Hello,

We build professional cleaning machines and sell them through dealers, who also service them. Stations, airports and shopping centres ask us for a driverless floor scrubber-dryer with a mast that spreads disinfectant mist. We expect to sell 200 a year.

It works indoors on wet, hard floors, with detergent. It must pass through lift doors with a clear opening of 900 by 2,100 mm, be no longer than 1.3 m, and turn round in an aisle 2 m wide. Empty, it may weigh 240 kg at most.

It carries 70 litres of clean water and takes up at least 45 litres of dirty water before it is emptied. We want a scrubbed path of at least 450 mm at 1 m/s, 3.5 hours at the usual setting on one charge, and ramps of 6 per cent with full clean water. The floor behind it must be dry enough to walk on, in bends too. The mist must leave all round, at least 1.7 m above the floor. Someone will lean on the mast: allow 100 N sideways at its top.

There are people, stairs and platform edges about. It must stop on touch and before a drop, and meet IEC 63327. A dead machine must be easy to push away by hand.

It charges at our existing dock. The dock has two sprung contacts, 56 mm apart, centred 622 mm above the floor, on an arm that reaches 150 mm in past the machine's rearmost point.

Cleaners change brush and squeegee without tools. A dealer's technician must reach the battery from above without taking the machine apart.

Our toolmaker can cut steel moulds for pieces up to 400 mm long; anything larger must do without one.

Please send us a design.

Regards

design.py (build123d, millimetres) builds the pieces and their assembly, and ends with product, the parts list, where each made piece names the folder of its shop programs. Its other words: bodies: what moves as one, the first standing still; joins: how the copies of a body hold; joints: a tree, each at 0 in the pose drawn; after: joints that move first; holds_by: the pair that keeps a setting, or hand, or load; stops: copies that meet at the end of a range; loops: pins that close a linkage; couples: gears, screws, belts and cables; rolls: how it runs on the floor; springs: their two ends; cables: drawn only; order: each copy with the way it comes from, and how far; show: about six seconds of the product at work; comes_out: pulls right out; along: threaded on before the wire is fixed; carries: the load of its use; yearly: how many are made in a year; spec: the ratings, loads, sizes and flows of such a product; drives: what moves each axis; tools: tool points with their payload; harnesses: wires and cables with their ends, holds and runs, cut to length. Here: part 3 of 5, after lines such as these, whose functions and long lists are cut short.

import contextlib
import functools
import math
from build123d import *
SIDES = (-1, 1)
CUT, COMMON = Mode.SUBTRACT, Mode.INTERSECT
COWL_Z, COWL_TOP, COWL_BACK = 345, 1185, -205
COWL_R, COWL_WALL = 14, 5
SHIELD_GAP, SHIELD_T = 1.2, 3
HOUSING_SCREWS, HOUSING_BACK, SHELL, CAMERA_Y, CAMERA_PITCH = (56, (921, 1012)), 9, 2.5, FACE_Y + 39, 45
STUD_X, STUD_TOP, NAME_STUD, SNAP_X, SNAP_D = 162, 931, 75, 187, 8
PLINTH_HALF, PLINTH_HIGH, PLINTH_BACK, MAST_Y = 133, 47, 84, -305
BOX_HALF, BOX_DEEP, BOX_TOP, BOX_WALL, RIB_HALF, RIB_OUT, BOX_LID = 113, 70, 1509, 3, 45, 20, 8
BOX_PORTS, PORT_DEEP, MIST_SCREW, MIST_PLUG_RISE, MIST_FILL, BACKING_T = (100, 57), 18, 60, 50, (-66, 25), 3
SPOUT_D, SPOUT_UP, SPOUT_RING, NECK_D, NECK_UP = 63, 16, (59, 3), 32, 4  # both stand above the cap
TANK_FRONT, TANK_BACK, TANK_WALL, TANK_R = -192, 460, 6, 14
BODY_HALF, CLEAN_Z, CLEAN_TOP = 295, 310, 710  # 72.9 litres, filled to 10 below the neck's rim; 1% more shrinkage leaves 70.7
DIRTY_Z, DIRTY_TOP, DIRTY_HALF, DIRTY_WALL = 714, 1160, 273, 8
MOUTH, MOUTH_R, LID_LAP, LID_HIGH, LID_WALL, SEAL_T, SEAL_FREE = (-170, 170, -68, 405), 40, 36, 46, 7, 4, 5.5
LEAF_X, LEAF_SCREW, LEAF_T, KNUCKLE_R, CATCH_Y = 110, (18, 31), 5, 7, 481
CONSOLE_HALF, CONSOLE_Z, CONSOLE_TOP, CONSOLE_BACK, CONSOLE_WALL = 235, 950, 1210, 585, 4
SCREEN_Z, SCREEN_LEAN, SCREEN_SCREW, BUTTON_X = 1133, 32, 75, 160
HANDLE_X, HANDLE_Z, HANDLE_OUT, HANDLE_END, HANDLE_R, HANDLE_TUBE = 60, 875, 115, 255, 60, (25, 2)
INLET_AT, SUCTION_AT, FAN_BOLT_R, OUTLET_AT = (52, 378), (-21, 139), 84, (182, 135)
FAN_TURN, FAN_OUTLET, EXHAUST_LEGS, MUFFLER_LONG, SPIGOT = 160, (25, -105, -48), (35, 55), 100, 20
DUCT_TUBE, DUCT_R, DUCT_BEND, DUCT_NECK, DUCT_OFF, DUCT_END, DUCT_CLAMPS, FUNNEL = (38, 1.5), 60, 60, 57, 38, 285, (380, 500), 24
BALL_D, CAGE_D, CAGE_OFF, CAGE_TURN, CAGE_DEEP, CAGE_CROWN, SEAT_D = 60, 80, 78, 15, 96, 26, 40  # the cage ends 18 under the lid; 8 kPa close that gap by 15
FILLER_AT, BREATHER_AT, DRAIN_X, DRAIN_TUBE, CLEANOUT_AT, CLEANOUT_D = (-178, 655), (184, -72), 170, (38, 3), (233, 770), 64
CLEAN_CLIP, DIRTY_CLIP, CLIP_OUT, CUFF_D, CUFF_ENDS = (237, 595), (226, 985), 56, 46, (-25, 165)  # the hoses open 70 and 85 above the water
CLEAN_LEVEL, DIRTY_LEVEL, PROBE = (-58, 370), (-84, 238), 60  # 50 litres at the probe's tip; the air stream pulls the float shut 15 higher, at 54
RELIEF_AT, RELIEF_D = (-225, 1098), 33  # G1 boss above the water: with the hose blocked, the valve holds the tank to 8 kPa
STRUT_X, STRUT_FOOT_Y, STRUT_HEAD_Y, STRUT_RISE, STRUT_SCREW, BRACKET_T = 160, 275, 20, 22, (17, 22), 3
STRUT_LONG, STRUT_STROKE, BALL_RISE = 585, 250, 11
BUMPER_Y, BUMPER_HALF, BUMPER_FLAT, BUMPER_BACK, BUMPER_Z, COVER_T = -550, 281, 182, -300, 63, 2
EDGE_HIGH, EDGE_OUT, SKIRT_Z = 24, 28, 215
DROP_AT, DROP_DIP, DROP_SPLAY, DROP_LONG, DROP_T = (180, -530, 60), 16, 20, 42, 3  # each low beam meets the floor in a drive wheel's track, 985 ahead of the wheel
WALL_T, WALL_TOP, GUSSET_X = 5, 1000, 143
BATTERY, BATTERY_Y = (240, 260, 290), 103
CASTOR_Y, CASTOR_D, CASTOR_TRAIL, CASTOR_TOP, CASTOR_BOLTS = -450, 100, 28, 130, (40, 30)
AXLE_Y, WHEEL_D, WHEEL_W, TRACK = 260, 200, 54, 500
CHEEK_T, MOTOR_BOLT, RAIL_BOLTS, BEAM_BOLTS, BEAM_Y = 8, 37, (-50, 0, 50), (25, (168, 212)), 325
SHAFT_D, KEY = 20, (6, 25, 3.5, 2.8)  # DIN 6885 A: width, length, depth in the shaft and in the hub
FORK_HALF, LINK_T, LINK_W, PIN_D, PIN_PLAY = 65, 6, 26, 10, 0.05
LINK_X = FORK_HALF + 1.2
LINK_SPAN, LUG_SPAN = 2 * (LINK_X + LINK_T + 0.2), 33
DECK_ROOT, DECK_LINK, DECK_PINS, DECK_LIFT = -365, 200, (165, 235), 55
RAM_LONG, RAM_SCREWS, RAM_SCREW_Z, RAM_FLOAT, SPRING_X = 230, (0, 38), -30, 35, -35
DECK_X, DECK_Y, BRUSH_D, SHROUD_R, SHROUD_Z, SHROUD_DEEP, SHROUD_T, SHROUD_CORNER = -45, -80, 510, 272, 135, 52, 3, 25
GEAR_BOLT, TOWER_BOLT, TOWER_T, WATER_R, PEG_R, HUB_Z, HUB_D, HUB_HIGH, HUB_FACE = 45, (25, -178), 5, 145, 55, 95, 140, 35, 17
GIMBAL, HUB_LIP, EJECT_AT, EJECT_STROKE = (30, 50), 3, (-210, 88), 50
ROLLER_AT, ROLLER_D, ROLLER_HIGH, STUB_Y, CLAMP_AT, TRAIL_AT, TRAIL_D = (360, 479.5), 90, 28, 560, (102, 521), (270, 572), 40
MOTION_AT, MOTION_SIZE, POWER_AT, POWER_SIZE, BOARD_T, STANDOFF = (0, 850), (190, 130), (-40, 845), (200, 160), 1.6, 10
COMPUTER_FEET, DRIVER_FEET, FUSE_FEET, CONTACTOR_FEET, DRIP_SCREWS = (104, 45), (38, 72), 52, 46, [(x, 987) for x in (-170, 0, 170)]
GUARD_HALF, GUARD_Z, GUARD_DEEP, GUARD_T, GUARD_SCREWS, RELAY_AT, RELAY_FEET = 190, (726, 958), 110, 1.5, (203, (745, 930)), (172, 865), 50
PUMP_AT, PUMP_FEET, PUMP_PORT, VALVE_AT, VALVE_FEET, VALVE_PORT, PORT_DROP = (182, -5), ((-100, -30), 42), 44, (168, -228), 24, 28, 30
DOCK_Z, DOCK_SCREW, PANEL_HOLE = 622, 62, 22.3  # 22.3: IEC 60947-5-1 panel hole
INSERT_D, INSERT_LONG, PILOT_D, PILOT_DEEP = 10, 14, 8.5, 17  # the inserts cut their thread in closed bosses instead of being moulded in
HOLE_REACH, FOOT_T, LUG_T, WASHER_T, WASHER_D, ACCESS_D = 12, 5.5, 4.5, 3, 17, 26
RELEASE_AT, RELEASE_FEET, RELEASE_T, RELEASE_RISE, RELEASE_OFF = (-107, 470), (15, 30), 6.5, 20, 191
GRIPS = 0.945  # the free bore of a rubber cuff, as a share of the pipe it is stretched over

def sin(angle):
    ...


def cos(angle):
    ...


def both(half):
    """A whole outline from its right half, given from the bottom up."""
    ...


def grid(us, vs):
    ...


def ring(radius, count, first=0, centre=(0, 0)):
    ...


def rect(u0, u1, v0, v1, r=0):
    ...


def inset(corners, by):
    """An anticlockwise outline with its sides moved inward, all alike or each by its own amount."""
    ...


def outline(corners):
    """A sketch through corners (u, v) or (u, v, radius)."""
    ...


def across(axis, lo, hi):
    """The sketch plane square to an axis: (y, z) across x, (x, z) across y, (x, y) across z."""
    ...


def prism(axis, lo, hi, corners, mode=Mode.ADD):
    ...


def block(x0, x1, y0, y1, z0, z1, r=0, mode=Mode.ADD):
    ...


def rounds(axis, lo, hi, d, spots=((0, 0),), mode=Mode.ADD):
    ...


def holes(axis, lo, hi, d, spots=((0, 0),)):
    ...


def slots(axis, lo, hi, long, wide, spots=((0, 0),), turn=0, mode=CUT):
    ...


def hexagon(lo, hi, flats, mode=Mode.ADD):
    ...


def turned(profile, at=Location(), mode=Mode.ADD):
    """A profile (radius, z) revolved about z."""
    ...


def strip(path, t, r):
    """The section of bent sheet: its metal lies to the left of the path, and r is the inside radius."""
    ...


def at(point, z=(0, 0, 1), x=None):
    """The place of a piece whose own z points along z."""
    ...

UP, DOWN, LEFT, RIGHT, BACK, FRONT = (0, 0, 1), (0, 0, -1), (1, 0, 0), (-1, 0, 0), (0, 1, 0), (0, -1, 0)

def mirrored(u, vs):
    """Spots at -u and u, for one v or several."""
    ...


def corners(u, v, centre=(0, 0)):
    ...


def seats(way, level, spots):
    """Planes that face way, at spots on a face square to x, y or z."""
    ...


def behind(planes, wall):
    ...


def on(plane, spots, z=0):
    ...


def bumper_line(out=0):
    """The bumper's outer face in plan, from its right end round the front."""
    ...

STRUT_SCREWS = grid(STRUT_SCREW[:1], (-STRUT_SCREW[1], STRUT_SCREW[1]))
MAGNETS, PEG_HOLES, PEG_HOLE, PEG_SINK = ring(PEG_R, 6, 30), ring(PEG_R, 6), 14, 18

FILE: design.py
def stack(*steps, bore=None):
    """A round part from (diameter, from z, to z), with a bore given alike."""
    with BuildPart() as part:
        for d, lo, hi in steps:
            rounds("z", lo, hi, d)
        if bore:
            holes("z", *bore[1:], bore[0])
    return part.part


def make_bush():
    return stack((12.06, -6, 0), (18, 0, 1), bore=(10.02, -6, 1))


def make_washer():
    return stack((WASHER_D, 0, WASHER_T), bore=(6.4, 0, WASHER_T))


def make_end_washer():
    return stack((30, 0, 3), bore=(8.4, 0, 3))


def make_insert():
    with BuildPart() as part:
        turned([(3, -INSERT_LONG), (PILOT_D / 2 - 0.5, -INSERT_LONG), (INSERT_D / 2, 2 - INSERT_LONG), (INSERT_D / 2, 0), (3, 0)])
    return part.part


def make_bonding_stud():
    return stack((20, 0, SHIELD_GAP), (5, -14, 0))


def make_snap_stud():
    r = SNAP_D / 2
    with BuildPart() as part:
        turned([(0, -13), (r - 1.5, -13), (r + 0.5, -COWL_WALL - 1.5), (r + 0.5, -COWL_WALL - 0.5), (r - 0.1, 0.1 - COWL_WALL), (r - 0.1, 0), (10, 0), (10, SHIELD_GAP), (0, SHIELD_GAP)])
        block(-2.2, 2.2, -6, 6, -13, 0, mode=CUT)
    return part.part


def make_thumb_screw():
    return stack((4, -10, 0), (8, 0, 6), (16, 6, 9.5))


def make_buffer():
    return stack((6, -10, 0), (30, 0, DIRTY_Z - CLEAN_TOP))


def make_swing_buffer():
    return stack((6, -15, 0), (20, 0, 10))


def make_fan_mount():
    return stack((6, -10, 0), (20, 0, 15), bore=(6, 6, 15))


def make_fan_gasket():
    return stack((90, 0, 8), bore=(46, 0, 8))


def make_grommet(t, bore=33, lip=46):
    return stack((lip, -t - 2, -t), (40, -t, 0), (46, 0, 2), bore=(bore, -t - 2, 2))


def make_lead_grommet():
    return stack((13.6, -7, -COWL_WALL), (12, -COWL_WALL, 0), (18, 0, 4), bore=(4.4, -7, 4))


def make_access_plug():
    return stack((ACCESS_D + 2, -CONSOLE_WALL - 2, -CONSOLE_WALL), (ACCESS_D, -CONSOLE_WALL, 0), (ACCESS_D + 5, 0, 2), bore=(ACCESS_D - 5, -CONSOLE_WALL - 2, 0))


def make_fill_plug():
    return stack((NECK_D - 5, -10, 0), (NECK_D + 6, 0, 2), bore=(NECK_D - 12, -10, 0))


def make_hose_cuff():
    with BuildPart() as part:
        turned([(19 * GRIPS, -25), (23, -25), (23, 15), (17, 15), (17, 0), (19 * GRIPS, 0)])
    return part.part


def make_grip():
    with BuildPart() as part:
        turned([(12.5 * GRIPS, -115), (19, -115), (19, -110), (16, -108), (17, -55), (16, 4, 5), (0, 4), (0, 0), (12.5 * GRIPS, 0)])
    return part.part


def make_standoff():
    with BuildPart() as part:
        hexagon(0, STANDOFF, 5.5)
        rounds("z", -WALL_T, 0, 3)
        holes("z", 3, STANDOFF, 3)
    return part.part


def make_star_knob():  # DIN 6336 40, M8 x 16
    with BuildPart() as part:
        turned([(0, -16), (4, -16), (4, 0), (7, 0), (8, 13), (20, 13, 2), (20, 26, 4), (0, 26)])
        holes("z", 12, 27, 11, ring(22, 7))
    return part.part


def make_ball_stud():
    with BuildPart() as part:
        rounds("z", -12.5, 0, 6)
        hexagon(0, 3.8, 8)
        rounds("z", 0, BALL_RISE, 5.4)
        with Locations((0, 0, BALL_RISE)):
            Sphere(5)
    return part.part


def strut_end(*steps, bore=None):
    """A ball socket at the origin, open toward x, and what follows it along z."""
    with BuildPart() as part:
        add(stack((10, 6.4, 20), *steps, bore=bore))
        rounds("x", -7, 3, 16)
        Sphere(5.1, mode=CUT)
    return part.part


def make_gas_spring_rod():
    return strut_end((8, 20, STRUT_LONG - STRUT_STROKE - 28))


def make_gas_spring_tube():
    return strut_end((18, 20, 312), bore=(8.2, 26, 312))


def hinge_leaf(knuckles):
    """It turns about x and reaches along y."""
    with BuildPart() as part:
        block(-30, 30, KNUCKLE_R + 0.3, LEAF_SCREW[1] + 10, -KNUCKLE_R, LEAF_T - KNUCKLE_R)
        fillet(part.edges().filter_by(Axis.Z).group_by(Axis.Y)[-1], 4)
        for x0, x1 in knuckles:
            block(x0, x1, 0, KNUCKLE_R + 1, -KNUCKLE_R, LEAF_T - KNUCKLE_R)
            rounds("x", x0, x1, 2 * KNUCKLE_R - 1)
        slots("z", -KNUCKLE_R, 0, 9, 6.6, mirrored(*LEAF_SCREW))
    return part.part


def make_tank_leaf():
    with BuildPart() as part:
        add(hinge_leaf([(-30, -14), (14, 30)]))
        rounds("x", -14, 14, 7)
    return part.part


def make_lid_leaf():
    with BuildPart() as part:
        add(hinge_leaf([(-13.9, 13.9)]))
        holes("x", -14, 14, 7.04)
    return part.part


def make_tank_pin():
    """Its balls, which spread behind the back plate's ear, and its cord are left off."""
    return stack((10, -18, 0), (24, 0, 14))


def make_catch_pin():
    with BuildPart() as part:
        add(stack((6, -10, 0), (10, 0, 8.3), (16, 8.3, 12)))
        hexagon(8.5, 12, 4, CUT)
    return part.part


def make_lid_catch():
    with BuildPart() as part:
        slots("z", 0.2, 8.2, 100, 24, [(0, -38)], 90, Mode.ADD)
        chamfer(part.edges().group_by(Axis.Z)[0], 2.5)  # rides up on the lid
        prism("x", -3, 3, [(-80, 8), (-14, 8), (-24, 20, 4), (-80, 20, 4)])
        holes("z", 0, 9, 10.1)
    return part.part


def make_drip_strip():
    with BuildPart() as part:
        prism("x", -248, 248, [(0, 0), (11, 0), (11, 3), (2, 14), (0, 14)])
    return part.part


def make_tie_mount(stud=0):
    """The cable runs along x, over the bridge."""
    with BuildPart() as part:
        block(-9, 9, -9, 9, 0, 2, 2)
        block(-6, 6, -4, 4, 2, 6)
        block(-3, 3, -4, 4, 2, 4, mode=CUT)
        if stud:
            rounds("z", -stud, 0, 6)
    return part.part


# ======== Bought running gear and drives
def make_castor_plate():
    with BuildPart() as part:
        block(-50, 50, -42.5, 42.5, -4, 0, 8)
        rounds("z", -12, -4, 68)
        rounds("z", -22, -12, 30)
        holes("z", -4, 0, 9, corners(*CASTOR_BOLTS))
    return part.part


def make_castor_fork():
    axle = [(CASTOR_TRAIL, CASTOR_D / 2 - CASTOR_TOP)]
    with BuildPart() as part:
        rounds("z", -26, -12.05, 72)
        holes("z", -22.1, -12, 30.1)
        prism("x", -3, 3, [(-25, -26), (CASTOR_TRAIL - 14, axle[0][1] - 14, 10), (CASTOR_TRAIL + 16, axle[0][1] - 14, 10), (32, -26)])
        rounds("x", -36, 36, 12, axle)
        for side in SIDES:
            rounds("x", side * 26.2, side * 34, 20, axle)
    return part.part


def make_castor_wheel():
    with BuildPart() as part:
        turned([(6.05, -11.4), (16, -11.4), (18, -7), (36, -7), (38, -11), (CASTOR_D / 2, -11, 8), (CASTOR_D / 2, 11, 8), (38, 11), (36, 7), (18, 7), (16, 11.4),
                (6.05, 11.4)])
    return part.part


def make_wheel_motor():
    """Flange at z = 0; gear, motor, then brake and encoder behind it. Its x points up."""
    with BuildPart() as part:
        block(-45, 45, -45, 45, -18, 0, 5)
        turned([(0, -200), (38, -200, 5), (38, -156), (41, -156), (41, -72), (44, -72), (44, -18), (30, -18), (30, 6), (29, 7), (0, 7)])
        block(30, 50, -16, 16, -124, -92, 3)
        rounds("x", 30, 46, 16, [(0, -170)])
        block(30, 44, -12, 12, -RELEASE_OFF - 7, -RELEASE_OFF + 7, 2)  # brake release with its cable adjuster
        rounds("x", 44, 56, 8, [(0, -RELEASE_OFF)])
        holes("z", -50, 7, 25.1)
        holes("z", -16, 0, 8, corners(MOTOR_BOLT, MOTOR_BOLT))
    return part.part


def output_shaft(shoulder, end):
    with BuildPart() as part:
        turned([(0, -49.9), (12.5, -49.9), (12.5, shoulder), (SHAFT_D / 2 - 0.01, shoulder), (SHAFT_D / 2 - 0.01, end - 1), (SHAFT_D / 2 - 1, end), (4, end),
                (4, end - 20), (0, end - 20)])
        slots("x", SHAFT_D / 2 - KEY[2], SHAFT_D, KEY[1], KEY[0], [(0, (shoulder + end) / 2)], 90)
    return part.part


WHEEL_SEAT, BRUSH_SEAT = (20, 59), (10, 44)


def make_wheel_shaft():
    return output_shaft(*WHEEL_SEAT)


def make_release_base():
    with BuildPart() as part:
        block(-21, 21, -38, 38, 0, RELEASE_T, 4)
        prism("x", -10, 10, [(-45, 0), (14, 0), (14, RELEASE_RISE + 12, 10), (-14, RELEASE_RISE + 12, 10), (-45, 17)])
        block(-6.2, 6.2, -8.1, 15, RELEASE_T, 40, mode=CUT)
        rounds("x", -10, 10, 6, [(0, RELEASE_RISE)])
        holes("z", 0, RELEASE_T, 5.5, corners(*RELEASE_FEET))
    return part.part


def make_release_lever():
    with BuildPart() as part:
        prism("x", -6, 6, [(-8, -8, 7), (30, -8), (120, 10, 4), (120, 22, 4), (30, 8), (-8, 8, 7)])
        holes("x", -6, 6, 6.1)
    return part.part


def make_release_switch():
    """A cam on the lever's hub forces both contacts open in the first 10 degrees, before the cables lift the brakes."""
    with BuildPart() as part:
        prism("x", -42, -10, rect(-18, 14, RELEASE_T, RELEASE_RISE + 12, 3))
    return part.part


def make_brush_shaft():
    return output_shaft(*BRUSH_SEAT)


def make_wheel_centre():
    w = WHEEL_W / 2
    with BuildPart() as part:
        turned([(SHAFT_D / 2, -24), (24, -24), (27, -5, 4), (74, -5, 4), (77, -w), (82, -w), (82, w), (77, w), (74, 5, 4), (27, 5, 4), (24, 16), (SHAFT_D / 2, 16)])
        block(0, SHAFT_D / 2 + KEY[3], -KEY[0] / 2, KEY[0] / 2, -w, w, mode=CUT)
        holes("z", -6, 6, 24, ring(51, 6))
    return part.part


def make_tyre():
    with BuildPart() as part:
        turned([(82, -WHEEL_W / 2), (WHEEL_D / 2, -WHEEL_W / 2, 8), (WHEEL_D / 2, WHEEL_W / 2, 8), (82, WHEEL_W / 2)])
    return part.part

def make_brush_motor():
    with BuildPart() as part:
        block(-58, 58, -58, 58, 0, 20, 10)
        block(-52, 52, -52, 60, 20, 100, 24)
        fillet(part.edges().group_by(Axis.Z)[-1], 8)
        rounds("z", -4, 0, 60)
        turned([(0, 40), (42, 40), (42, 62), (52, 62), (52, 74), (50, 74), (50, 215), (52, 215), (52, 240, 8), (0, 240)], at((0, 0, 58), BACK))
        block(40, 62, 185, 215, 43, 73, 3)
        holes("z", -4, 50, 25.1)
        holes("z", 0, 16, 8, corners(GEAR_BOLT, GEAR_BOLT))
    return part.part


def make_brush_back():
    with BuildPart() as part:
        turned([(40.2, -5), (BRUSH_D / 2 - 10, -5), (BRUSH_D / 2 - 10, 5), (WATER_R + 22, 10), (WATER_R + 14, 10), (WATER_R + 12, 2), (WATER_R - 12, 2),
                (WATER_R - 20, 10), (40.2, 10)])
        holes("z", 8, 10, HUB_D)
        for spot in PEG_HOLES[::2]:
            turned([(0, 8), (6.5, 8), (6.5, HUB_FACE + 4), (4.5, HUB_FACE + 8), (0, HUB_FACE + 8)], Pos(*spot))
        holes("z", -5, 3, 12, ring(WATER_R, 8))
    return part.part


def make_brush_ring():
    with BuildPart() as part:
        add(stack((HUB_D, 8, 10), bore=(80.4, 8, 10)))
        holes("z", 8, 10, 13, PEG_HOLES[::2])
    return part.part


def make_brush_magnet():
    return stack((4, -8, 0), (25, 0, 7))


def make_gimbal_bush():
    """A keyed sleeve and an outer tube, with rubber bonded between them."""
    (r0, r1), top = (d / 2 for d in GIMBAL), HUB_HIGH - 3
    with BuildPart() as part:
        turned([(SHAFT_D / 2, 0), (r0, 0), (r0, HUB_LIP + 2), (r1 - 2, HUB_LIP + 2), (r1 - 2, HUB_LIP), (r1 + 0.045, HUB_LIP), (r1 + 0.045, top), (r1 - 2, top),
                (r1 - 2, top - 2), (r0, top - 2), (r0, HUB_HIGH), (SHAFT_D / 2, HUB_HIGH)])
        block(0, SHAFT_D / 2 + KEY[3], -KEY[0] / 2, KEY[0] / 2, 0, HUB_HIGH, mode=CUT)
    return part.part


def make_ejector_guide():
    return stack((22, -14, 0), (30, 0, 6), bore=(12.1, -14, 6))


def make_ejector_rod():
    """Pressed down with 65 N, it peels the raised brush off its magnets."""
    knob = 6 + EJECT_STROKE
    with BuildPart() as part:
        turned([(0, -20), (8, -20, 3), (8, -14), (6, -14), (6, knob), (20, knob), (20, knob + 10, 6), (0, knob + 10)])
    return part.part


def make_bristles():
    low = DECK_LIFT - HUB_Z
    with BuildPart() as part:
        turned([(160, -5), *[p for r in (160, 183, 206, 229) for p in ((r, -8), (r + 8, low), (r + 26, low), (r + 15, -8))], (244, -5)])
    return part.part


def make_actuator_case():
    """It hangs from its eye, with the motor on +x."""
    with BuildPart() as part:
        prism("x", -10, 10, [(-11, -16), (11, -16), (11, 11, 10), (-11, 11, 10)])
        block(-20, 58, -19, 19, -45, -15, 12)
        rounds("z", -188, -45, 33)
        rounds("z", -115, -45, 36, [(38, 0)])
        holes("z", -188, -46, 20.2)
        holes("x", -10, 10, PIN_D + 0.1)
        holes("y", -19, -8, 6, grid(RAM_SCREWS, [RAM_SCREW_Z]))
    return part.part


def make_actuator_rod():
    """The tool hangs in the foot of the slot. Run right out, the rod lets the deck float 20 down and 15 up."""
    with BuildPart() as part:
        rounds("z", -RAM_LONG - 12, -46, 20)
        slots("x", -10, 10, RAM_FLOAT + PIN_D + 0.05, PIN_D + 0.05, [(0, RAM_FLOAT / 2 - RAM_LONG)], 90)
    return part.part


def make_trail_fork():
    with BuildPart() as part:
        prism("x", -11, 11, [(-8, -8, 7), (8, -8, 7), (14, 26), (-14, 26)])
        block(-8.2, 8.2, -20, 20, -10, 23, mode=CUT)
        rounds("x", -11, 11, 6)
        rounds("z", 26, 56, 8)
    return part.part


def make_trail_wheel():
    with BuildPart() as part:
        turned([(3.05, -8), (TRAIL_D / 2, -8, 4), (TRAIL_D / 2, 8, 4), (3.05, 8)])
    return part.part


# ======== Bought water and air parts
def make_suction_motor():
    """It hangs from z = 0, the tank's underside."""
    with BuildPart() as part:
        turned([(22, -8), (72, -8, 8), (72, -75, 6), (48, -75), (48, -150), (40, -170, 5), (0, -170), (0, -60), (64, -60), (64, -30), (22, -30)])
        for k, spot in enumerate(ring(FAN_BOLT_R - 8, 3, -FAN_TURN)):
            slots("z", -19, -15, 40, 24, [spot], 120 * k - FAN_TURN, Mode.ADD)
        holes("z", -19, -15, 6.6, ring(FAN_BOLT_R, 3, -FAN_TURN))
        rounds("y", FAN_OUTLET[1], -45, 44, [FAN_OUTLET[::2]])
        holes("y", FAN_OUTLET[1], -30, 36, [FAN_OUTLET[::2]])
    return part.part


def make_lid_seal():
    """The sponge bulb is drawn free; hinges and catch hold the lid down on it by 27%."""
    with BuildPart() as part:
        for lo, hi, lap in ((0, SEAL_FREE, 22), (-DIRTY_WALL, 0, 0), (-DIRTY_WALL - 2, -DIRTY_WALL, 3)):
            prism("z", lo, hi, inset(rect(*MOUTH, MOUTH_R), -lap))
        prism("z", -DIRTY_WALL - 2, SEAL_FREE, inset(rect(*MOUTH, MOUTH_R), 1.5), CUT)
        prism("z", 1, SEAL_FREE, inset(rect(*MOUTH, MOUTH_R), -6), CUT)
    return part.part


def make_muffler():
    end = MUFFLER_LONG
    with BuildPart() as part:
        turned([(19, -SPIGOT), (22, -SPIGOT), (22, 0), (35, 0, 6), (35, end, 6), (22, end), (22, end + SPIGOT), (19, end + SPIGOT)])
    return part.part


def make_exhaust_elbow():
    return elbow(52, 44 * GRIPS, *EXHAUST_LEGS, 32, -SPIGOT)


def make_exhaust_funnel():
    """The silencer seats in it as the tank comes down."""
    r = DUCT_TUBE[0] / 2 * GRIPS
    with BuildPart() as part:
        turned([(r, -20), (23, -20), (23, -3), (27, 2), (29, FUNNEL + 1), (26, FUNNEL + 1), (23, 3), (r, 0)])
    return part.part


def make_duct_clamp():
    with BuildPart() as part:
        add(stack((6, -10, 0), (14, 0, DUCT_OFF - 20)))
        rounds("y", -10, 10, DUCT_TUBE[0] + 7, [(0, DUCT_OFF)])
        block(-32, 32, -10, 10, DUCT_OFF - 4, DUCT_OFF + 4, 3)
        rounds("z", DUCT_OFF + 4, DUCT_OFF + 7, 8, mirrored(27, 0))
        holes("y", -10, 10, DUCT_TUBE[0], [(0, DUCT_OFF)])
    return part.part


def elbow(d, bore, first, second, radius, start=0):
    """A bent pipe that starts along z and turns to y."""
    with BuildPart() as part:
        with BuildLine():
            FilletPolyline((0, 0, start), (0, 0, first), (0, second, first), radius=radius)
        with BuildSketch(Plane.XY.offset(start)):
            Circle(d / 2)
            Circle(bore / 2, mode=CUT)
        sweep()
    return part.part


def make_inlet_elbow():
    return elbow(44, 38 * GRIPS, 26, 60, 25, -18)


def make_filler_neck():
    with BuildPart() as part:
        add(elbow(50, 44, 40, 45, 28, -TANK_WALL))
        turned([(24, 0), (31, 0), (31, 4), (24, 4)])
    return part.part


def make_filler_cap():
    return stack((58, -12, 4), bore=(48.6, -12, 0))


def make_drain_hose():
    """The cuff at its free end; the hose itself hangs among the cables."""
    return stack((CUFF_D, *CUFF_ENDS), (CUFF_D + 5, 8, 13), bore=(DRAIN_TUBE[0], *CUFF_ENDS))


def make_drain_stopper():
    return stack((DRAIN_TUBE[0] + 1.6, -20, 0), (CUFF_D + 4, 0, 8), bore=(30, -20, 0))


def make_cleanout_neck():
    return stack((CLEANOUT_D, -DIRTY_WALL, 16), (CLEANOUT_D + 12, 0, 3), bore=(CLEANOUT_D - 7, -DIRTY_WALL, 16))


def make_cleanout_cap():
    with BuildPart() as part:
        add(stack((CLEANOUT_D + 10, 4, 20), bore=(CLEANOUT_D, 4, 16)))
        holes("z", 4, 20, 10, ring(CLEANOUT_D / 2 + 8, 12))
    return part.part


def make_hose_clamp(d):  # DIN 3017, band 9
    with BuildPart() as part:
        rounds("z", 0, 9, d + 1.4)
        block(-7, 7, d / 2 - 2, d / 2 + 10, 0, 9, 2)
        rounds("x", -10, 15, 7, [(d / 2 + 5.5, 4.5)])
        holes("z", 0, 9, d)
    return part.part


def make_breather():
    with BuildPart() as part:
        add(stack((21, -TANK_WALL, 0), (30, 0, 12), bore=(14, -TANK_WALL, 9)))
        holes("x", -15, 15, 6, [(0, 5.5)])
    return part.part


def make_hose_clip():
    with BuildPart() as part:
        add(stack((6, -10, 0), (14, 0, CLIP_OUT - 20)))
        rounds("y", -8, 8, CUFF_D + 6, [(0, CLIP_OUT)])
        holes("y", -8, 8, CUFF_D, [(0, CLIP_OUT)])
        block(0.7 - CUFF_D / 2, CUFF_D / 2 - 0.7, -8, 8, CLIP_OUT, CLIP_OUT + CUFF_D, mode=CUT)
    return part.part


def make_float_cage():
    """It caps the suction pipe; the ball rises to the seat under its crown. It backs up the level switch, and the fall in the fan's current reports that it has shut."""
    ball = [(0, -CAGE_OFF)]
    with BuildPart() as part:
        slots("z", 0, CAGE_CROWN, CAGE_OFF + 60, 60, [(0, -CAGE_OFF / 2)], 90, Mode.ADD)
        rounds("z", -18, 0, 56)
        rounds("z", -CAGE_DEEP, 3, CAGE_D, ball)
        slots("z", 3, CAGE_CROWN - 3, CAGE_OFF + 54, 54, [(0, -CAGE_OFF / 2)], 90)
        holes("z", -18, 0, 49.92)
        block(-29, 29, -1, 1, -18, -6, mode=CUT)
        holes("z", 3 - CAGE_DEEP, 0, CAGE_D - 6, ball)
        holes("z", -1, 4, SEAT_D, [(0, 0), *ball])
        holes("z", -CAGE_DEEP, -80, 12, ring(24, 4, 45, ball[0]))
        for turn in range(0, 180, 45):  # the mesh in these windows, which stops spray and lint, is left off
            slots(Plane((0, -CAGE_OFF, -CAGE_DEEP / 2), UP, (cos(turn + 22.5), sin(turn + 22.5), 0)), -CAGE_D / 2, CAGE_D / 2, 84, 14)
    return part.part


def make_float_ball():
    with BuildPart() as part:
        Sphere(BALL_D / 2)
    return part.part


def make_level_sensor():
    return stack((12, -PROBE, -8), (21, -8, 0), (30, 0, 12))


def make_relief_valve():
    with BuildPart() as part:
        add(stack((RELIEF_D, -DIRTY_WALL - 20, 0), (RELIEF_D + 9, 0, 4), (RELIEF_D + 3, 4, 22)))
        holes("z", -DIRTY_WALL - 20, -DIRTY_WALL, 25)
        holes("z", 8, 22, 9, ring(10.5, 6))
    return part.part


def make_strainer():
    with BuildPart() as part:
        turned([(7, 8), (10.5, 8), (10.5, 0), (24, 0), (24, -42), (21, -42), (21, -80, 8), (0, -80), (0, -76), (17, -76), (17, -10), (7, -10)])
        holes("y", -30, 0, 6, [(0, -30)])
    return part.part


def make_pump():
    with BuildPart() as part:
        block(-110, -20, -50, 50, -LUG_T, 0, 6)
        block(-95, -35, -15, 15, -12, -4)
        rounds("x", -122, -20, 56, [(0, -34)])
        block(-134, -122, -9, 9, -42, -26)  # Superseal socket
        prism("x", -22, 22, rect(-32, 32, -66, -3, 10))
        rounds("y", -PUMP_PORT, PUMP_PORT, 16, [(0, -PORT_DROP)])
        holes("y", -PUMP_PORT, PUMP_PORT, 6, [(0, -PORT_DROP)])
        holes("y", PUMP_PORT - 11, PUMP_PORT, 12, [(0, -PORT_DROP)])
        holes("z", -LUG_T, 0, 5.5, grid(PUMP_FEET[0], (-PUMP_FEET[1], PUMP_FEET[1])))
    return part.part


def make_valve():
    with BuildPart() as part:
        block(-31, 31, -10, 10, -LUG_T, 0, 4)
        block(-14, 14, -16, 16, -42, -4, 3)
        rounds("y", -VALVE_PORT, VALVE_PORT, 16, [(0, -PORT_DROP)])
        block(-16, 16, -16, 16, -76, -42, 6)
        block(-9, 9, 16, 28, -68, -52)  # Superseal socket
        holes("y", -VALVE_PORT, VALVE_PORT, 6, [(0, -PORT_DROP)])
        holes("z", -LUG_T, 0, 5.5, mirrored(VALVE_FEET, 0))
    return part.part


def make_water_elbow():
    with BuildPart() as part:
        rounds("z", -9, 0, 12)
        hexagon(0, 26, 17)
        rounds("y", -22, 0, 14, [(0, 18)])
        holes("z", -9, 20, 6)
        holes("y", -22, 0, 5, [(0, 18)])
    return part.part


# ======== Bought electrics and sensors
def make_battery():
    x, y, high = BATTERY[0] / 2, BATTERY[1] / 2, BATTERY[2]
    with BuildPart() as part:
        block(-x, x, -y, y, 0, high, 8)
        prism("y", -10, 10, strip([(65, high), (65, high + 36), (-65, high + 36), (-65, high)], 10, 8))
        block(40, 104, -y - 12, -y, 225, 259, 2)  # SB175 socket
        block(-22, 22, 97, 121, high, high + 14, 2)  # SB50 socket for charging
    return part.part


def make_battery_strap():
    x, top = BATTERY[0] / 2 + 4, BATTERY[2] + COVER_T
    with BuildPart() as part:
        prism("y", -12.5, 12.5, strip([(3.5 - x, 52.5), (-x - 1, 52.5), (-x - 1, top), (x + 1, top), (x + 1, 52.5), (x - 3.5, 52.5)], 2, 1))
        block(55, 100, -16, 16, top, top + 10, 4)
    return part.part


def footed(half_x, half_y, feet):
    with BuildPart() as part:
        block(-half_x, half_x, -half_y, half_y, 0, FOOT_T, 4)
        holes("z", 0, FOOT_T, 4.5, feet)
    return part.part


def make_computer():
    with BuildPart() as part:
        add(footed(112, 60, corners(*COMPUTER_FEET)))
        block(-95, 95, -65, 65, 0, 70, 4)
        slots("z", 60, 70, 150, 6, grid(range(-84, 85, 12), [0]), 90)
    return part.part


def make_wheel_driver():
    with BuildPart() as part:
        add(footed(48, 80, corners(*DRIVER_FEET)))
        block(-48, 48, -62, 62, 4, 48, 5)
    return part.part


def make_fuse_holder():
    with BuildPart() as part:
        add(footed(14, 60, grid([0], (-FUSE_FEET, FUSE_FEET))))
        block(-14, 14, -41, 41, 4, 24, 3)
        block(-9, 9, -16, 16, 24, 34, 2)
        rounds("z", 24, 38, 8, grid([0], (-30, 30)))
    return part.part


def make_contactor():
    with BuildPart() as part:
        add(footed(20, 54, grid([0], (-CONTACTOR_FEET, CONTACTOR_FEET))))
        block(-26, 26, -32, 32, 4, 46, 14)
        rounds("z", 46, 60, 8, grid([0], (-20, 20)))
        block(-20, 20, -1.5, 1.5, 46, 60)
    return part.part


def make_safety_relay():
    with BuildPart() as part:
        add(footed(11, RELAY_FEET + 7, grid([0], (-RELAY_FEET, RELAY_FEET))))
        block(-11, 11, -41, 41, 4, 75, 2)
    return part.part


def make_drive_switch():
    """It clamps on the handle beside the right grip, with its rocker under the thumb."""
    with BuildPart() as part:
        rounds("z", 0, 18, 37)
        block(-14, 14, 0, 28, 0, 18, 4)
        prism("z", 3, 15, [(-11, 27), (11, 27), (11, 34), (0, 31), (-11, 34)])
        holes("z", 0, 18, HANDLE_TUBE[0])
    return part.part


def make_dock_block():
    with BuildPart() as part:
        block(-72, 72, -18, 18, 0, 5, 5)
        block(-54, 54, -18, 18, 5, 20, 4)
        for x in (-28, 28):
            block(x - 18, x + 18, -12, 12, 16, 20, 3, CUT)
        holes("z", 0, 5, 4.5, mirrored(DOCK_SCREW, 0))
    return part.part


def make_dock_contact():
    with BuildPart() as part:
        block(-18, 18, -12, 12, 0, 6, 3)
    return part.part


def make_lidar():
    with BuildPart() as part:
        block(-32, 32, -32, 32, -45, 0, 5)
        turned([(0, 0), (26, 0), (26, 10), (23, 36, 3), (0, 36)])
        holes("z", -9, 0, 4, corners(26, 26)[1::2])
    return part.part


def make_depth_camera():
    with BuildPart() as part:
        slots("z", -25, 0, 90, 25, mode=Mode.ADD)
        holes("z", -1, 0, 9, grid((-28, -8, 28), [0]))
        holes("z", -25, -18, 3, mirrored(CAMERA_PITCH / 2, 0))
    return part.part


def make_colour_camera():
    with BuildPart() as part:
        block(-28, 28, -14, 14, 0, 22, 3)
        turned([(0, 22), (7.5, 22), (7.5, 52), (5, 52), (4, 50), (0, 51)])
        holes("z", 0, 7, 3, mirrored(CAMERA_PITCH / 2, 0))
    return part.part


def panel_unit(front, deep):
    """A unit for a 22 mm hole, from its front's profile."""
    with BuildPart() as part:
        turned([(0, -deep), (11, -deep), (11, 0), *front])
    return part.part


def make_panoramic_camera():
    return panel_unit([(16, 0), (15, 2), (7, 5, 8), (0, 5)], 18)


def make_lamp():
    with BuildPart() as part:
        slots("z", 0, 6, 58, 34, mode=Mode.ADD)
        fillet(part.edges().group_by(Axis.Z)[-1], 3)
        rounds("z", -20, 0, 22)
    return part.part


def make_round_camera():
    return panel_unit([(19, 0), (17, 4), (9, 4), (8, 2), (0, 2)], 18)


def make_aerial():
    return panel_unit([(20, 0), (18, 34, 8), (0, 34)], 16)


def make_stop_button():
    return panel_unit([(15, 0), (15, 11), (9, 11), (9, 20), (20, 20), (20, 36, 7), (0, 39)], 40)


def make_key_switch():
    with BuildPart() as part:
        add(panel_unit([(15, 0), (14, 12), (0, 12)], 40))
        prism("x", -1, 1, both([(4, 12), (4, 17), (11, 22, 4), (11, 38, 6)]))
    return part.part


def make_sonar():
    with BuildPart() as part:
        slots("z", -16, 0, 46, 21, mode=Mode.ADD)
        slots("z", 0, 3, 54, 28, mode=Mode.ADD)
        slots("z", -COVER_T - 2, -COVER_T, 47.6, 22.6, mode=Mode.ADD)  # the seat's lip
        holes("z", 1, 3, 17, mirrored(12.5, 0))
        rounds("z", 1, 2.5, 11, mirrored(12.5, 0))
        slots("z", 3, 5, 28, 2.5, turn=60, mode=Mode.ADD)  # a rib screens the receiver from the sender
    return part.part


def make_drop_sensor():
    with BuildPart() as part:
        block(-18, 18, -11, 11, -DROP_LONG, 0, 3)
        holes("z", -7, 0, 3, mirrored(13, 0))
        holes("z", -DROP_LONG, 2 - DROP_LONG, 10, mirrored(8, 0))
    return part.part


def make_contact_strip():
    line = bumper_line()
    with BuildPart() as part:
        with BuildLine():
            FilletPolyline(*[(x, y, BUMPER_Z) for x, y in line], radius=2 * COVER_T)
        sweep(across("y", BUMPER_BACK, BUMPER_BACK) * Pos(-BUMPER_HALF, BUMPER_Z) * outline([(0, 0), (0, EDGE_HIGH), (-EDGE_OUT, EDGE_HIGH, 10), (-EDGE_OUT, 0, 10)]))
    return part.part


def make_beacon():
    with BuildPart() as part:
        turned([(0, -20), (5, -20), (5, 0), (33, 0), (33, 8), (32, 8), (30, 40, 9), (0, 40)])
    return part.part


def make_mist_generator():
    """Its spout is sealed in the pole and bevelled, so that what condenses above runs back into the bottle."""
    cap = BOX_TOP - COWL_TOP
    top, spout, r, root = cap - 28, cap + SPOUT_UP, SPOUT_D / 2, SPOUT_RING[0] / 2
    with BuildPart() as part:
        block(-108, 108, -46, 46, 0, 80, 8)
        block(-88, 88, -60, 60, 80, top, 16)
        turned([(26, top), (r, top), (r, spout - 7), (root, spout - 7), (root, spout - 3), (r, spout - 3), (r, spout - 0.6), (r - 0.6, spout), (26, spout - 2)])
        rounds("z", top, cap + NECK_UP, NECK_D, [MIST_FILL])
        block(-85, 85, -57, 57, 83, top - 3, 13, CUT)
        holes("z", top - 3, top, 52)
        holes("z", top - 3, cap + NECK_UP, NECK_D - 6, [MIST_FILL])
        holes("z", 0, 15, 6, mirrored(MIST_SCREW, 0))
        holes("x", 98, 108, 12, [(0, MIST_PLUG_RISE)])
    return part.part


def make_spout_ring():
    with BuildPart() as part:
        Torus(sum(SPOUT_RING) / 2, SPOUT_RING[1] / 2)
    return part.part


def make_mist_plug():
    return stack((12, -8, 0), (15, 0, 24), (11, 24, 42))


def make_screen():
    with BuildPart() as part:
        block(-100, 100, -62, 62, 0, 14, 8)
        block(-80, 80, -46, 46, 13.4, 14, mode=CUT)
        holes("z", 0, 9, 4, mirrored(SCREEN_SCREW, 0))
    return part.part


# ======== What each piece is made of, or bought as
STEEL, STAINLESS, SHEET_ALLOY, BAR_ALLOY = "mild steel S235", "stainless steel 304", "aluminium 5052-H32", "aluminium 6061-T6"
GREY, GREY_PAINT, DARK, DARK_PAINT, BLACK, BLACK_PAINT = "#6a6f78 plastic", "#6a6f78 paint", "#3a3f45 plastic", "#23272d paint", "black plastic", "black paint"
PIECES = {}


def made(material, finish, *names, **words):
    PIECES.update({name: {"folder": name.lower().replace(" ", "_"), "material": material, "finish": finish, **words} for name in names})


def bought(name, what, material, finish, grams, threads=(), **words):
    PIECES[name] = {"bought": what, "material": material, "finish": finish, "grams": grams, **({"threads": threads} if threads else {}), **words}


def thread(male, d, start, end, spots=((0, 0),), fine=None):
    pitch = fine or {3: 0.5, 4: 0.7, 5: 0.8, 6: 1, 8: 1.25, 10: 1.5, 12: 1.75, 22: 1.5}[d]
    return [{"male": male, "d": d, "pitch": pitch, "from": [x, y, start], "to": [x, y, end]} for x, y in spots]


made("HDPE", GREY, "Cowl", "Clean tank", "Dirty tank", "Inlet pipe", "Suction pipe", "Drain stub", "Basket peg", "Beacon foot")
made("HDPE", DARK, "Lid", "Console")
made("ABS", "#262c34 plastic", "Shield")
made("PC-ABS", "#16191e plastic", "Sensor housing", "Side pod")
made("ABS", GREY, "Plinth")
made("PC", "#7fdcff plastic", "Short diffuser", "Long diffuser")
made("PC", "#555c68 plastic", "Lidar window")
made("FR4", "green", "Short light board", "Long light board", "Motion board", "Power board")
made(SHEET_ALLOY, "aluminium", "Nameplate", "Camera bracket", "Pod bracket", "Far drop bracket", "Drip hood", "Power cover", "Shroud")
made(SHEET_ALLOY, DARK_PAINT, "Grille", "Mast base", "Mast cap")
made("aluminium 6063-T6", "#59626f paint", "Mast box", "Pole", "Nozzle")
made(BAR_ALLOY, "#59626f paint", "Mist head")
made(STEEL, GREY_PAINT, "Bumper", "Bumper brace", "Drop bracket", "Left skirt", "Right skirt")
made(STEEL, BLACK_PAINT, "Chassis plate", "Rail", "Rail sleeve", "Cross member", "Castor cheek", "Castor seat", "Bulkhead", "Gusset", "Lug", "Battery tray",
     "Axle cheek", "Axle beam", "Pivot bracket",
     "Pivot boss", "Yoke", "Carrier", "Deck tower", "Strip arm", "Rear panel", "Stop pad", "Back plate", "Handle", "Handle flange", "Post")
made(STEEL, "zinc steel", "Deck link", "Squeegee link", "Brush hub", "Mast backing", "Axle shim", "Strut bracket")
made("stainless steel 303", "stainless steel", "Link shaft", "Pivot pin", "Actuator pin")
made(STAINLESS, "stainless steel", "Squeegee plate", "Front rib", "Rear rib", "Hose stub", "Front strap", "Rear strap", "Strip holder", "Strip strap", "Deck spring",
     "Basket", "Deflector", "Exhaust duct")
made("rubber NR", "#9e2b30 plastic", "Front blade", "Rear blade")
made("rubber NR", "#c9ccd2 plastic", "Side strip")
made("acetal (POM)", "#77818a plastic", "End roller")
PIECES.update({f"Cap screw {size}": {"bought": f"ISO4762 {size}"} for size in ("M3x8", "M4x10", "M5x10", "M6x12", "M6x20", "M6x25", "M6x60", "M8x20")})
PIECES.update({f"Button screw {size}": {"bought": f"ISO7380 {size}"} for size in ("M4x6", "M4x12", "M5x16", "M6x8", "M6x12", "M6x16", "M6x20")})
PIECES.update({f"Bolt {size}": {"bought": f"ISO4017 {size}"} for size in ("M8x16", "M8x20", "M8x65")})
PIECES.update({f"Tapping screw {size}": {"bought": f"TAPPING {size}"} for size in ("2.9x9.5", "4.2x16")})
PIECES.update({"Lock nut": {"bought": "ISO7040 M8"}, "Small lock nut": {"bought": "ISO7040 M6"}, "Thin nut": {"bought": "ISO4035 M8"},
               "Stud nut": {"bought": "ISO4032 M8"}})
PIECES.update({"Clip": {"bought": "DIN6799 8"}, "Spout ring": {"bought": "ORING 59x3"}})
bought("Flange nut", "flange nut M5, DIN 6923", "zinc steel", "zinc steel", 1.8, thread(False, 5, 0, 5))
bought("Washer", "thick washer 6.4 x 17 x 3, DIN 7349", "zinc steel", "zinc steel", 4.6)
bought("Weld nut", "hexagon weld nut M8, DIN 929", "mild steel", BLACK_PAINT, 6, thread(False, 8, 0, 6.5))
bought("Panel nut", "panel nut M22 x 1.5", "pa6", BLACK, 3, thread(False, 22, 0, 5))
bought("Hinge screw", "shoulder screw 10 x 10, M8, ISO 7379, stainless", "stainless steel", "stainless steel", 20, thread(True, 8, 0, -13))
bought("Roller screw", "shoulder screw 10 x 20, M8, ISO 7379, stainless", "stainless steel", "stainless steel", 27, thread(True, 8, 0, -13))
bought("Key", "shaft key 6 x 6 x 25 with round ends", "steel C45", "bright steel", 6.7)
bought("Bush", "flanged plain bush 10 x 12 x 7, flange 18, plastic", "filled pa6 with solid lubricant", "dark grey plastic", 0.56)
bought("End washer", "shaft end washer 8.4 x 30 x 3", "stainless steel", "stainless steel", 15)
bought("Insert", "self-tapping threaded insert M6 for plastics, 10 x 14", "brass", "brass", 5,
       thread(False, 6, 0, -INSERT_LONG) + thread(True, INSERT_D, 0, -INSERT_LONG, fine=-1.5))
bought("Bonding stud", "bonding stud M5 x 14 on a 20 mm plate", "stainless steel", "stainless steel", 5, thread(True, 5, 0, -14))
bought("Snap stud", "releasable split snap stud for an 8 mm hole in a 5 mm wall, on a 20 mm bonding plate", "pa6", BLACK, 1)
bought("Thumb screw", "knurled thumb screw M4 x 10, DIN 464", "stainless steel", "stainless steel", 9, thread(True, 4, 0, -10))
bought("Star knob", "star knob 40, M8x16 stud, DIN 6336", "pa6, glass-filled", BLACK, 29, thread(True, 8, 0, -16))
GAS_SPRING = "gas spring 8/18, stroke 250, length 585, 200 N, ball sockets, damped both ways"
bought("Ball stud", GAS_SPRING, "zinc steel", "zinc steel", 9.2, thread(True, 6, 0, -12.5))
bought("Gas spring tube", GAS_SPRING, STEEL, BLACK_PAINT, 175)
bought("Gas spring rod", GAS_SPRING, "steel C35", "chrome", 127)
for leaf in ("Tank leaf", "Lid leaf"):
    bought(leaf, "torque hinge 60 x 76, 6 N m, slotted for M6", "zinc", BLACK_PAINT, 90)
CATCH = "friction turn button 100 on a shouldered M6 pin"
bought("Catch pin", CATCH, "stainless steel", "stainless steel", 13, thread(True, 6, 0, -10))
bought("Lid catch", CATCH, "pa6, glass-filled", BLACK, 28)
bought("Tank pin", "ball-lock pin 10, grip 10, with knob and cord", "stainless steel", "stainless steel", 45)
bought("Drip strip", "self-adhesive EPDM drip moulding 11 x 14", "rubber EPDM", "black rubber", 55)
bought("Housing seal", "self-adhesive closed-cell EPDM foam tape 3 thick, squeezed to 2", "foam", "black rubber", 4)
bought("Shield gasket", "self-adhesive soft EPDM foam tape 6 x 1.8, squeezed to 1.2", "foam", "black rubber", 3)
bought("Access plug", "rubber blanking grommet for a 26 mm hole, 4 mm panel", "rubber", "black rubber", 3)
bought("Buffer", "rubber buffer 30 x 4, M6 stud", "rubber", "black rubber", 8, thread(True, 6, 0, -10))
bought("Swing buffer", "polyurethane buffer 20 x 10, 90 Shore A, M6 x 15 stud", "polyurethane rubber", "black rubber", 10, thread(True, 6, 0, -15))
bought("Fan mount", "rubber mount 20 x 15, M6 male and female", "rubber", "black rubber", 15, thread(True, 6, 0, -10) + thread(False, 6, 15, 6))
bought("Fan gasket", "self-adhesive EPDM foam ring 90 x 46 x 12, squeezed to 8", "foam", "black rubber", 8)
bought("Wall grommet", "rubber grommet for a 40 mm hole, 5 mm panel", "rubber", "black rubber", 5)
bought("Floor grommet", "rubber grommet for a 40 mm hole, 6 mm panel", "rubber", "black rubber", 6)
bought("Lead grommet", "push-in rubber cable bush for a 12 mm hole", "rubber", "black rubber", 2)
bought("Neck grommet", "EPDM grommet for a 40 mm hole, 8 mm panel, 32 mm pipe", "rubber EPDM", "black rubber", 8)
bought("Fill plug", "EPDM bottle plug 26", "rubber EPDM", "black rubber", 5)
bought("Hose cuff", "rubber cuff of a 38 mm ribbed hose", "rubber", "black rubber", 30)
bought("Grip", "rubber hand grip for 25 mm tube", "rubber", "black rubber", 50)
bought("Standoff", "hexagon standoff M3 x 10, male and female", "brass", "nickel", 2, thread(True, 3, 0, -WALL_T) + thread(False, 3, STANDOFF, 3))
bought("Tie mount", "self-adhesive cable tie mount 18 x 18", "pa6", BLACK, 1)
bought("Tie anchor", "screw-in cable tie mount M6", "pa6", BLACK, 2, thread(True, 6, 0, -10))
CASTOR = "twin-wheel swivel castor 100, plate 100 x 85, polyurethane, sealed double ball race, 250 kg"
bought("Castor plate", CASTOR, "zinc steel", "zinc steel", 520)
bought("Castor fork", CASTOR, "zinc steel", BLACK_PAINT, 620)
bought("Castor wheel", CASTOR, "polyurethane", BLACK, 260)
WHEEL_MOTOR = "brushless planetary gear motor 24 V 250 W, 25:1, 115 rpm, 18 N m, encoder, spring brake with Bowden release, IP65"
bought("Wheel motor", WHEEL_MOTOR, "aluminium and steel", BLACK_PAINT, 5200, thread(False, 8, 0, -16, corners(MOTOR_BOLT, MOTOR_BOLT)))
bought("Wheel shaft", WHEEL_MOTOR, "steel", "bright steel", 350, thread(False, 8, WHEEL_SEAT[1], WHEEL_SEAT[1] - 20))
RELEASE = "over-centre brake release lever with two Bowden cables and an IP67 interlock switch, two positive-break NC contacts, 24 V 2 A"
bought("Release base", RELEASE, "zinc", BLACK_PAINT, 260)
bought("Release lever", RELEASE, "zinc", "#e0b020 paint", 130)
bought("Release switch", RELEASE, "pa6", "red plastic", 40)
WHEEL = "drive wheel 200 x 54, non-marking polyurethane on aluminium, keyed bore 20, 400 kg"
bought("Wheel centre", WHEEL, "aluminium", "aluminium", 1100)
bought("Tyre", WHEEL, "polyurethane", "#3b3d40 plastic", 650)
BRUSH_MOTOR = "brush gear motor 24 V 500 W, angle gear 15:1, 180 rpm, 22 N m, thrust bearing, double lip seal"
bought("Brush motor", BRUSH_MOTOR, "aluminium and steel", BLACK_PAINT, 10500, thread(False, 8, 0, 16, corners(GEAR_BOLT, GEAR_BOLT)))
bought("Brush shaft", BRUSH_MOTOR, "steel", "bright steel", 300, thread(False, 8, BRUSH_SEAT[1], BRUSH_SEAT[1] - 20))
BRUSH = "disc brush 510, polypropylene, quick-release centre with a steel ring and three drive pegs"
bought("Brush back", BRUSH, "PP", BLACK, 2200)
bought("Brush ring", BRUSH, "zinc steel", "zinc steel", 155)
bought("Brush magnet", "ferrite pot magnet 25 x 7, M4 x 8 stud, 40 N", "magnet", "zinc steel", 20, thread(True, 4, 0, -8))
bought("Gimbal bush", "rubber-metal bush 20 x 50 x 35 with a DIN 6885 keyway, 50 N m", "steel", "bright steel", 210)
EJECTOR = "spring-return push plunger for a 22 mm hole, stroke 50, 15 N"
bought("Ejector guide", EJECTOR, "stainless steel", "stainless steel", 55, thread(True, 22, 0, -14))
bought("Ejector rod", EJECTOR, "stainless steel", BLACK, 80)
bought("Bristles", BRUSH, "PP", "#2743b0 plastic", 900)
ACTUATOR = "electric linear actuator 24 V, 750 N, 12 mm/s, stroke 75, rod end slotted 10 x 45, end switches, IP66"
bought("Actuator case", ACTUATOR, "aluminium and zinc", "aluminium", 750,
       [{"male": False, "d": 6, "pitch": 1, "from": [x, -19, RAM_SCREW_Z], "to": [x, -8, RAM_SCREW_Z]} for x in RAM_SCREWS])
bought("Actuator rod", ACTUATOR, "stainless steel", "chrome", 270)
TRAIL = "fixed stem castor 40, M8 x 30, polyurethane, 25 kg"
bought("Trail fork", TRAIL, "stainless steel", "stainless steel", 55, thread(True, 8, 26, 56))
bought("Trail wheel", TRAIL, "polyurethane", "grey plastic", 24)
bought("Suction motor", "two-stage bypass suction motor 24 V 350 W, 15 kPa, tangential outlet", "steel", "zinc steel", 2600)
bought("Lid seal", "push-on EPDM edge seal with sponge bulb for an 8 mm wall, joined to a ring", "rubber EPDM", "black rubber", 160)
bought("Muffler", "in-line exhaust silencer 70 x 100, 44 mm spigots", "PP", BLACK, 110)
bought("Exhaust funnel", "rubber funnel sleeve 38 to 52", "rubber EPDM", "black rubber", 35)
bought("Duct clamp", "rubber-lined two-screw pipe clamp 38 on an M6 stud", "stainless steel", "stainless steel", 70, thread(True, 6, 0, -10))
bought("Exhaust elbow", "rubber elbow 44, 90 degrees", "rubber EPDM", "black rubber", 85)
bought("Inlet elbow", "rubber elbow 38, 90 degrees", "rubber EPDM", "black rubber", 55)
bought("Filler neck", "spin-weld filler elbow 50", "HDPE", DARK, 45)
bought("Filler cap", "vented push-on cap 50", "rubber EPDM", "#2a6fd0 plastic", 22)
bought("Drain hose", "ribbed drain hose 38, cut to length, with a long end cuff that is pinched to meter the flow", "rubber EPDM", "black rubber", 380)
bought("Drain stopper", "tethered hose stopper 38", "rubber EPDM", "black rubber", 30)
CLEANOUT = "spin-weld clean-out port 64 with a gasketed screw cap"
bought("Cleanout neck", CLEANOUT, "HDPE", GREY, 20, thread(True, CLEANOUT_D, 4, 16, fine=4))
bought("Cleanout cap", CLEANOUT, "PP", DARK, 26, thread(False, CLEANOUT_D, 4, 16, fine=4))
bought("Drain clamp", "worm-drive hose clamp 32 to 50, DIN 3017", "stainless steel", "stainless steel", 20)
bought("Cage clamp", "worm-drive hose clamp 40 to 60, DIN 3017", "stainless steel", "stainless steel", 21)
bought("Breather", "spin-weld tank breather with a watertight membrane", "HDPE", BLACK, 9)
bought("Hose clip", "stand-off pipe clip 46, M6 stud", "pa6", BLACK, 14, thread(True, 6, 0, -10))
SHUT_OFF = "float shut-off with a 60 mm ball and a demisting screen, for a 50 mm pipe"
bought("Float cage", SHUT_OFF, "PP", "grey plastic", 140)
bought("Float ball", SHUT_OFF, "PP", "white plastic", 55)
bought("Level sensor", "capacitive level switch 12 V on a spin-weld boss", "HDPE", BLACK, 40)
bought("Relief valve", "spring-loaded vacuum relief valve G1 on a spin-weld boss, opens at 7 kPa, 12 l/s at 8 kPa", "HDPE", BLACK, 45)
bought("Strainer", "tank outlet strainer, 80 mesh, spin-weld boss, 8 mm push-in port", "HDPE", "white plastic", 90)
bought("Pump", "diaphragm pump 24 V 20 W, 1.5 l/min, M12 inlet, 8 mm push-in outlet", "pa6 and steel", BLACK, 620,
       [{"male": False, "d": 12, "pitch": 1.75, "from": [0, PUMP_PORT, -PORT_DROP], "to": [0, PUMP_PORT - 11, -PORT_DROP]}])
bought("Valve", "water solenoid valve 24 V 5 W, normally closed, 8 mm push-in ports", "pa6", "white plastic", 130)
bought("Water elbow", "push-in elbow M12, 8 mm tube", "brass", "nickel", 30, thread(True, 12, 0, -9))
bought("Battery", "lithium iron phosphate battery 25.6 V 100 Ah with protection board, thermistor and a separate one-way charge port fused at 40 A", "steel case",
       "#2b4f8a paint", 25000)
bought("Battery strap", "webbing battery strap 25 with side-release buckle", "fabric", "black", 70)
bought("Computer", "fanless navigation computer 9 to 36 V 35 W with LTE modem, 8 USB, PoE and CAN", "aluminium", "#4a4d52 paint", 1500)
bought("Wheel driver", "dual brushless servo driver 24 V, 2 x 15 A, 30 A peak, CAN, brake outputs, safe torque off, safe direction input", "aluminium", BLACK_PAINT, 800)
bought("Main fuse", "bolt-down fuse 100 A 58 V in holder, M8 studs", "pbt", BLACK, 110, thread(True, 8, 24, 38, grid([0], (-30, 30))))
bought("Logic fuse", "bolt-down fuse 7.5 A 58 V in holder, M8 studs", "pbt", BLACK, 105, thread(True, 8, 24, 38, grid([0], (-30, 30))))
bought("Contactor", "sealed contactor 150 A, coil 24 V 6 W, M8 studs", "pbt", "grey plastic", 380, thread(True, 8, 46, 60, grid([0], (-20, 20))))
bought("Safety relay", "safety relay for 8k2 contact edges, category 3, 24 V 2 W, two force-guided NO contacts", "pa6", "#e0b020 plastic", 180)
bought("Drive switch", "hold-to-run thumb rocker, ahead and astern, 24 V 1 A, IP67, with its clamp for a 25 mm tube", "pa6", BLACK, 45)
DOCK = "charging contact block, 2 poles, 40 A"
bought("Dock block", DOCK, "pbt", BLACK, 110)
bought("Dock contact", DOCK, "copper", "copper", 45)
bought("Lidar", "single-line lidar, 270 degrees, 25 m, PoE 4 W", "aluminium", BLACK, 260, thread(False, 4, 0, -9, corners(26, 26)[1::2]))
bought("Depth camera", "depth camera 90 x 25 x 25, 5 m, USB-C 5 V 2.5 W", "aluminium", BLACK, 75, thread(False, 3, -25, -18, mirrored(CAMERA_PITCH / 2, 0)))
bought("Colour camera", "colour camera module, USB-C 5 V 1 W", "aluminium", BLACK, 45, thread(False, 3, 0, 7, mirrored(CAMERA_PITCH / 2, 0)))
bought("Panoramic camera", "panoramic fisheye camera for a 22 mm hole, USB 5 V 1 W", "aluminium", BLACK, 25, thread(True, 22, 0, -16))
bought("Round camera", "time-of-flight camera for a 22 mm hole, 5 m, USB 5 V 2 W", "pa6", BLACK, 30, thread(True, 22, 0, -16))
bought("Lamp", "sealed LED lamp 58 x 34 for a 22 mm hole, 12 V 2 W, M8 socket", "pc", "#f4ffd8 plastic", 25, thread(True, 22, 0, -16))
bought("Aerial", "LTE and Wi-Fi aerial for a 22 mm hole", "pc", GREY, 60, thread(True, 22, 0, -16))
bought("Stop button", "sealed one-piece mushroom stop switch for a 22 mm hole, latching, two NC contacts, with socket", "pa6", "red plastic", 56, thread(True, 22, 0, -16))
bought("Key switch", "panel key switch 22 mm, 2 positions, maintained, 1 NO, 10 A", "zinc", "chrome", 70, thread(True, 22, 0, -16))
bought("Sonar", "sealed twin ultrasonic sensor in a rubber seat, 12 V 0.2 W, pulse output, M8 socket", "rubber", "#30343a plastic", 22)
bought("Drop sensor", "single-point laser drop sensor 12 V 0.5 W, pulse output, IP67, M8 socket", "pc", BLACK, 30, thread(False, 3, 0, -7, mirrored(13, 0)))
bought("Contact strip", "self-adhesive safety contact edge 24 x 28, 8k2 end resistor, M8 socket, made to length", "rubber EPDM", "#2e3034 plastic", 330)
bought("Beacon", "amber LED beacon 66 mm, 12 V 3 W, hollow M10 stud", "pc", "#ff6a10 plastic", 90, thread(True, 10, 0, -20))
bought("Mist generator", "ultrasonic mist generator 24 V 45 W with fan and 4 litre bottle", "PP", BLACK, 1500,
       thread(False, 6, 0, 15, mirrored(MIST_SCREW, 0)) + [{"male": False, "d": 12, "pitch": 1, "from": [108, 0, MIST_PLUG_RISE], "to": [98, 0, MIST_PLUG_RISE]}])
bought("Mist plug", "M12 plug, 4 pins", "brass", BLACK, 15, thread(True, 12, 0, -8, fine=1))
bought("Screen", "touchscreen 7 inch, IP65, USB-C 5 V 5 W", "aluminium and glass", BLACK, 480, thread(False, 4, 0, 9, mirrored(SCREEN_SCREW, 0)))

# ======== Where each copy goes, in the order of assembly
PLACES, BODIES, JOINS, ORDER = {}, {"frame": []}, [], []
BENCHES = [(ORDER, "frame")]

def place(name, where, body=None):
    """Notes the copies of a piece at one place or several, and gives their names."""
    known, names = PLACES.setdefault(name, []), []
    for spot in where if isinstance(where, list) else [where]:
        known.append(spot.location if isinstance(spot, Plane) else spot)
        names.append(f"{name}-{len(known)}")
    BODIES.setdefault(body or BENCHES[-1][1], []).extend(names)
    return names


def step(names, way=UP, travel=60, **words):
    BENCHES[-1][0].append({"put": names, **(words or {"from": list(Vector(way)), "travel": travel})})
    return names


def join(kind, names, others):
    JOINS.extend([name, others[k * len(others) // len(names)], kind] for k, name in enumerate(names))
    return names


def fit(name, where=Location(), way=None, travel=60, body=None, **words):
    """Places copies and puts them in from way, or each along its own z."""
    names, steps = place(name, where, body), {}
    for copy, spot in zip(names, PLACES[name][-len(names):]):
        steps.setdefault(tuple(round(v, 6) + 0.0 for v in way or Plane(spot).z_dir), []).append(copy)
    for direction, copies in steps.items():
        step(copies, direction, travel, **words)
    return names


def singly(name, planes, travel=60, **words):
    return [fit(name, plane, travel=travel, **words)[0] for plane in planes]


@contextlib.contextmanager
def aside(name, way=UP, travel=100, body=None, **words):
    """A group that is built on the bench and then put in as one."""
    BENCHES.append(([], body or BENCHES[-1][1]))
    yield
    steps = BENCHES.pop()[0]
    BENCHES[-1][0].append({"group": name, "steps": steps})
    step(["@" + name], way, travel, **words)


def in_panel(name, planes, wall):
    names = fit(name, planes)
    fit("Panel nut", behind(planes, wall), travel=40)
    return names


def washered(name, planes, way=None, travel=60, **words):
    """Screws in slots, each on a thick washer."""
    fit("Washer", planes, way, travel, **words)
    fit(name, [plane.offset(WASHER_T) for plane in planes], way, travel, **words)


def by_door(name, planes, out=30):
    """Fasteners that are put in from inside the cowl."""
    for plane in planes:
        fit(name, plane, path=[list(plane.z_dir * out), list(Vector(0, MAST_Y, 800) - plane.offset(out).origin), [0, 200, 0]])


def pinned(name, centre, way, span, body, travel):
    """A pin with one clip on it goes through, and takes its second clip."""
    plane = Plane(at(centre, way))
    side = Plane(centre, FRONT if way == UP or way == DOWN else UP, way)
    with aside(f"{name.lower()} {len(PLACES.get(name, [])) + 1}", way, travel, body):
        copy = fit(name, plane)
        join("snap", fit("Clip", side.offset(span / 2 + 0.05), -side.x_dir, 14), copy)
    join("snap", fit("Clip", side.offset(-span / 2 - 1.05), -side.x_dir, 14, body), copy)


def linkage(name, root_y, long, heights, root, tool):
    """Four bushed links on four shafts."""
    ends = ((root_y, root), (root_y + long, tool))
    for level, z in zip(("lower", "upper"), heights):
        shafts = [fit("Link shaft", at((0, y, z), LEFT), travel=150, body=body)[0] for y, body in ends]
        for side, hand in zip(SIDES, HANDS):
            body = f"{hand} {level} {name.lower()}"
            with aside(body, (side, 0, 0), 20, body):
                bar = fit(name, Pos(side * (LINK_X + LINK_T / 2), root_y, z))
                join("press", fit("Bush", seats((-side, 0, 0), side * LINK_X, [(root_y, z), (root_y + long, z)])), bar)
            for shaft, (y, owner) in zip(shafts, ends):
                join("snap", fit("Clip", at((side * (LINK_SPAN / 2 + 0.05), y, z), (side, 0, 0), DOWN), UP, 14, owner), [shaft])


def keyed_motor(case, shaft, case_at, shaft_at, seat, body):
    step(place(case, case_at) + place(shaft, shaft_at, body), -Plane(shaft_at).z_dir, 80)
    fit("Key", shaft_at * Pos(SHAFT_D / 2 - KEY[2], 0, sum(seat) / 2), Plane(shaft_at).x_dir, 10, body)


def moulding(name, inserts, where=Location()):
    """Its inserts are run in flush, so that what is screwed on bears on brass."""
    shell = fit(name, where)
    fit("Insert", [where * plane.location for plane in inserts], travel=20)
    return shell


def upright(clip):
    return Plane(clip.offset(CLIP_OUT).origin, clip.x_dir, UP)


def drain(tank, mouth, clip):
    stub = join("weld", fit("Drain stub", mouth.offset(-HOLE_REACH)), tank)  # hot-gas welded
    with aside(f"drain {len(PLACES['Drain stub'])}", BACK, 60):
        cuff = join("press", fit("Hose cuff", mouth.offset(30)), stub)
        join("clamp", fit("Drain clamp", mouth.offset(12)), cuff)
    holder = fit("Hose clip", clip)
    hose = join("snap", fit("Drain hose", upright(clip), clip.z_dir), holder)
    join("press", fit("Drain stopper", upright(clip).offset(CUFF_ENDS[1])), hose)


def strut_bracket(base):
    stud = Plane(base.from_local_coords((0, 0, STRUT_RISE)), BACK, RIGHT)
    fit("Strut bracket", base)
    fit("Button screw M6x12", on(base, STRUT_SCREWS, BRACKET_T))
    fit("Ball stud", stud, travel=20)
    fit("Small lock nut", behind([stud], BRACKET_T), travel=12)


HOLDS = {}
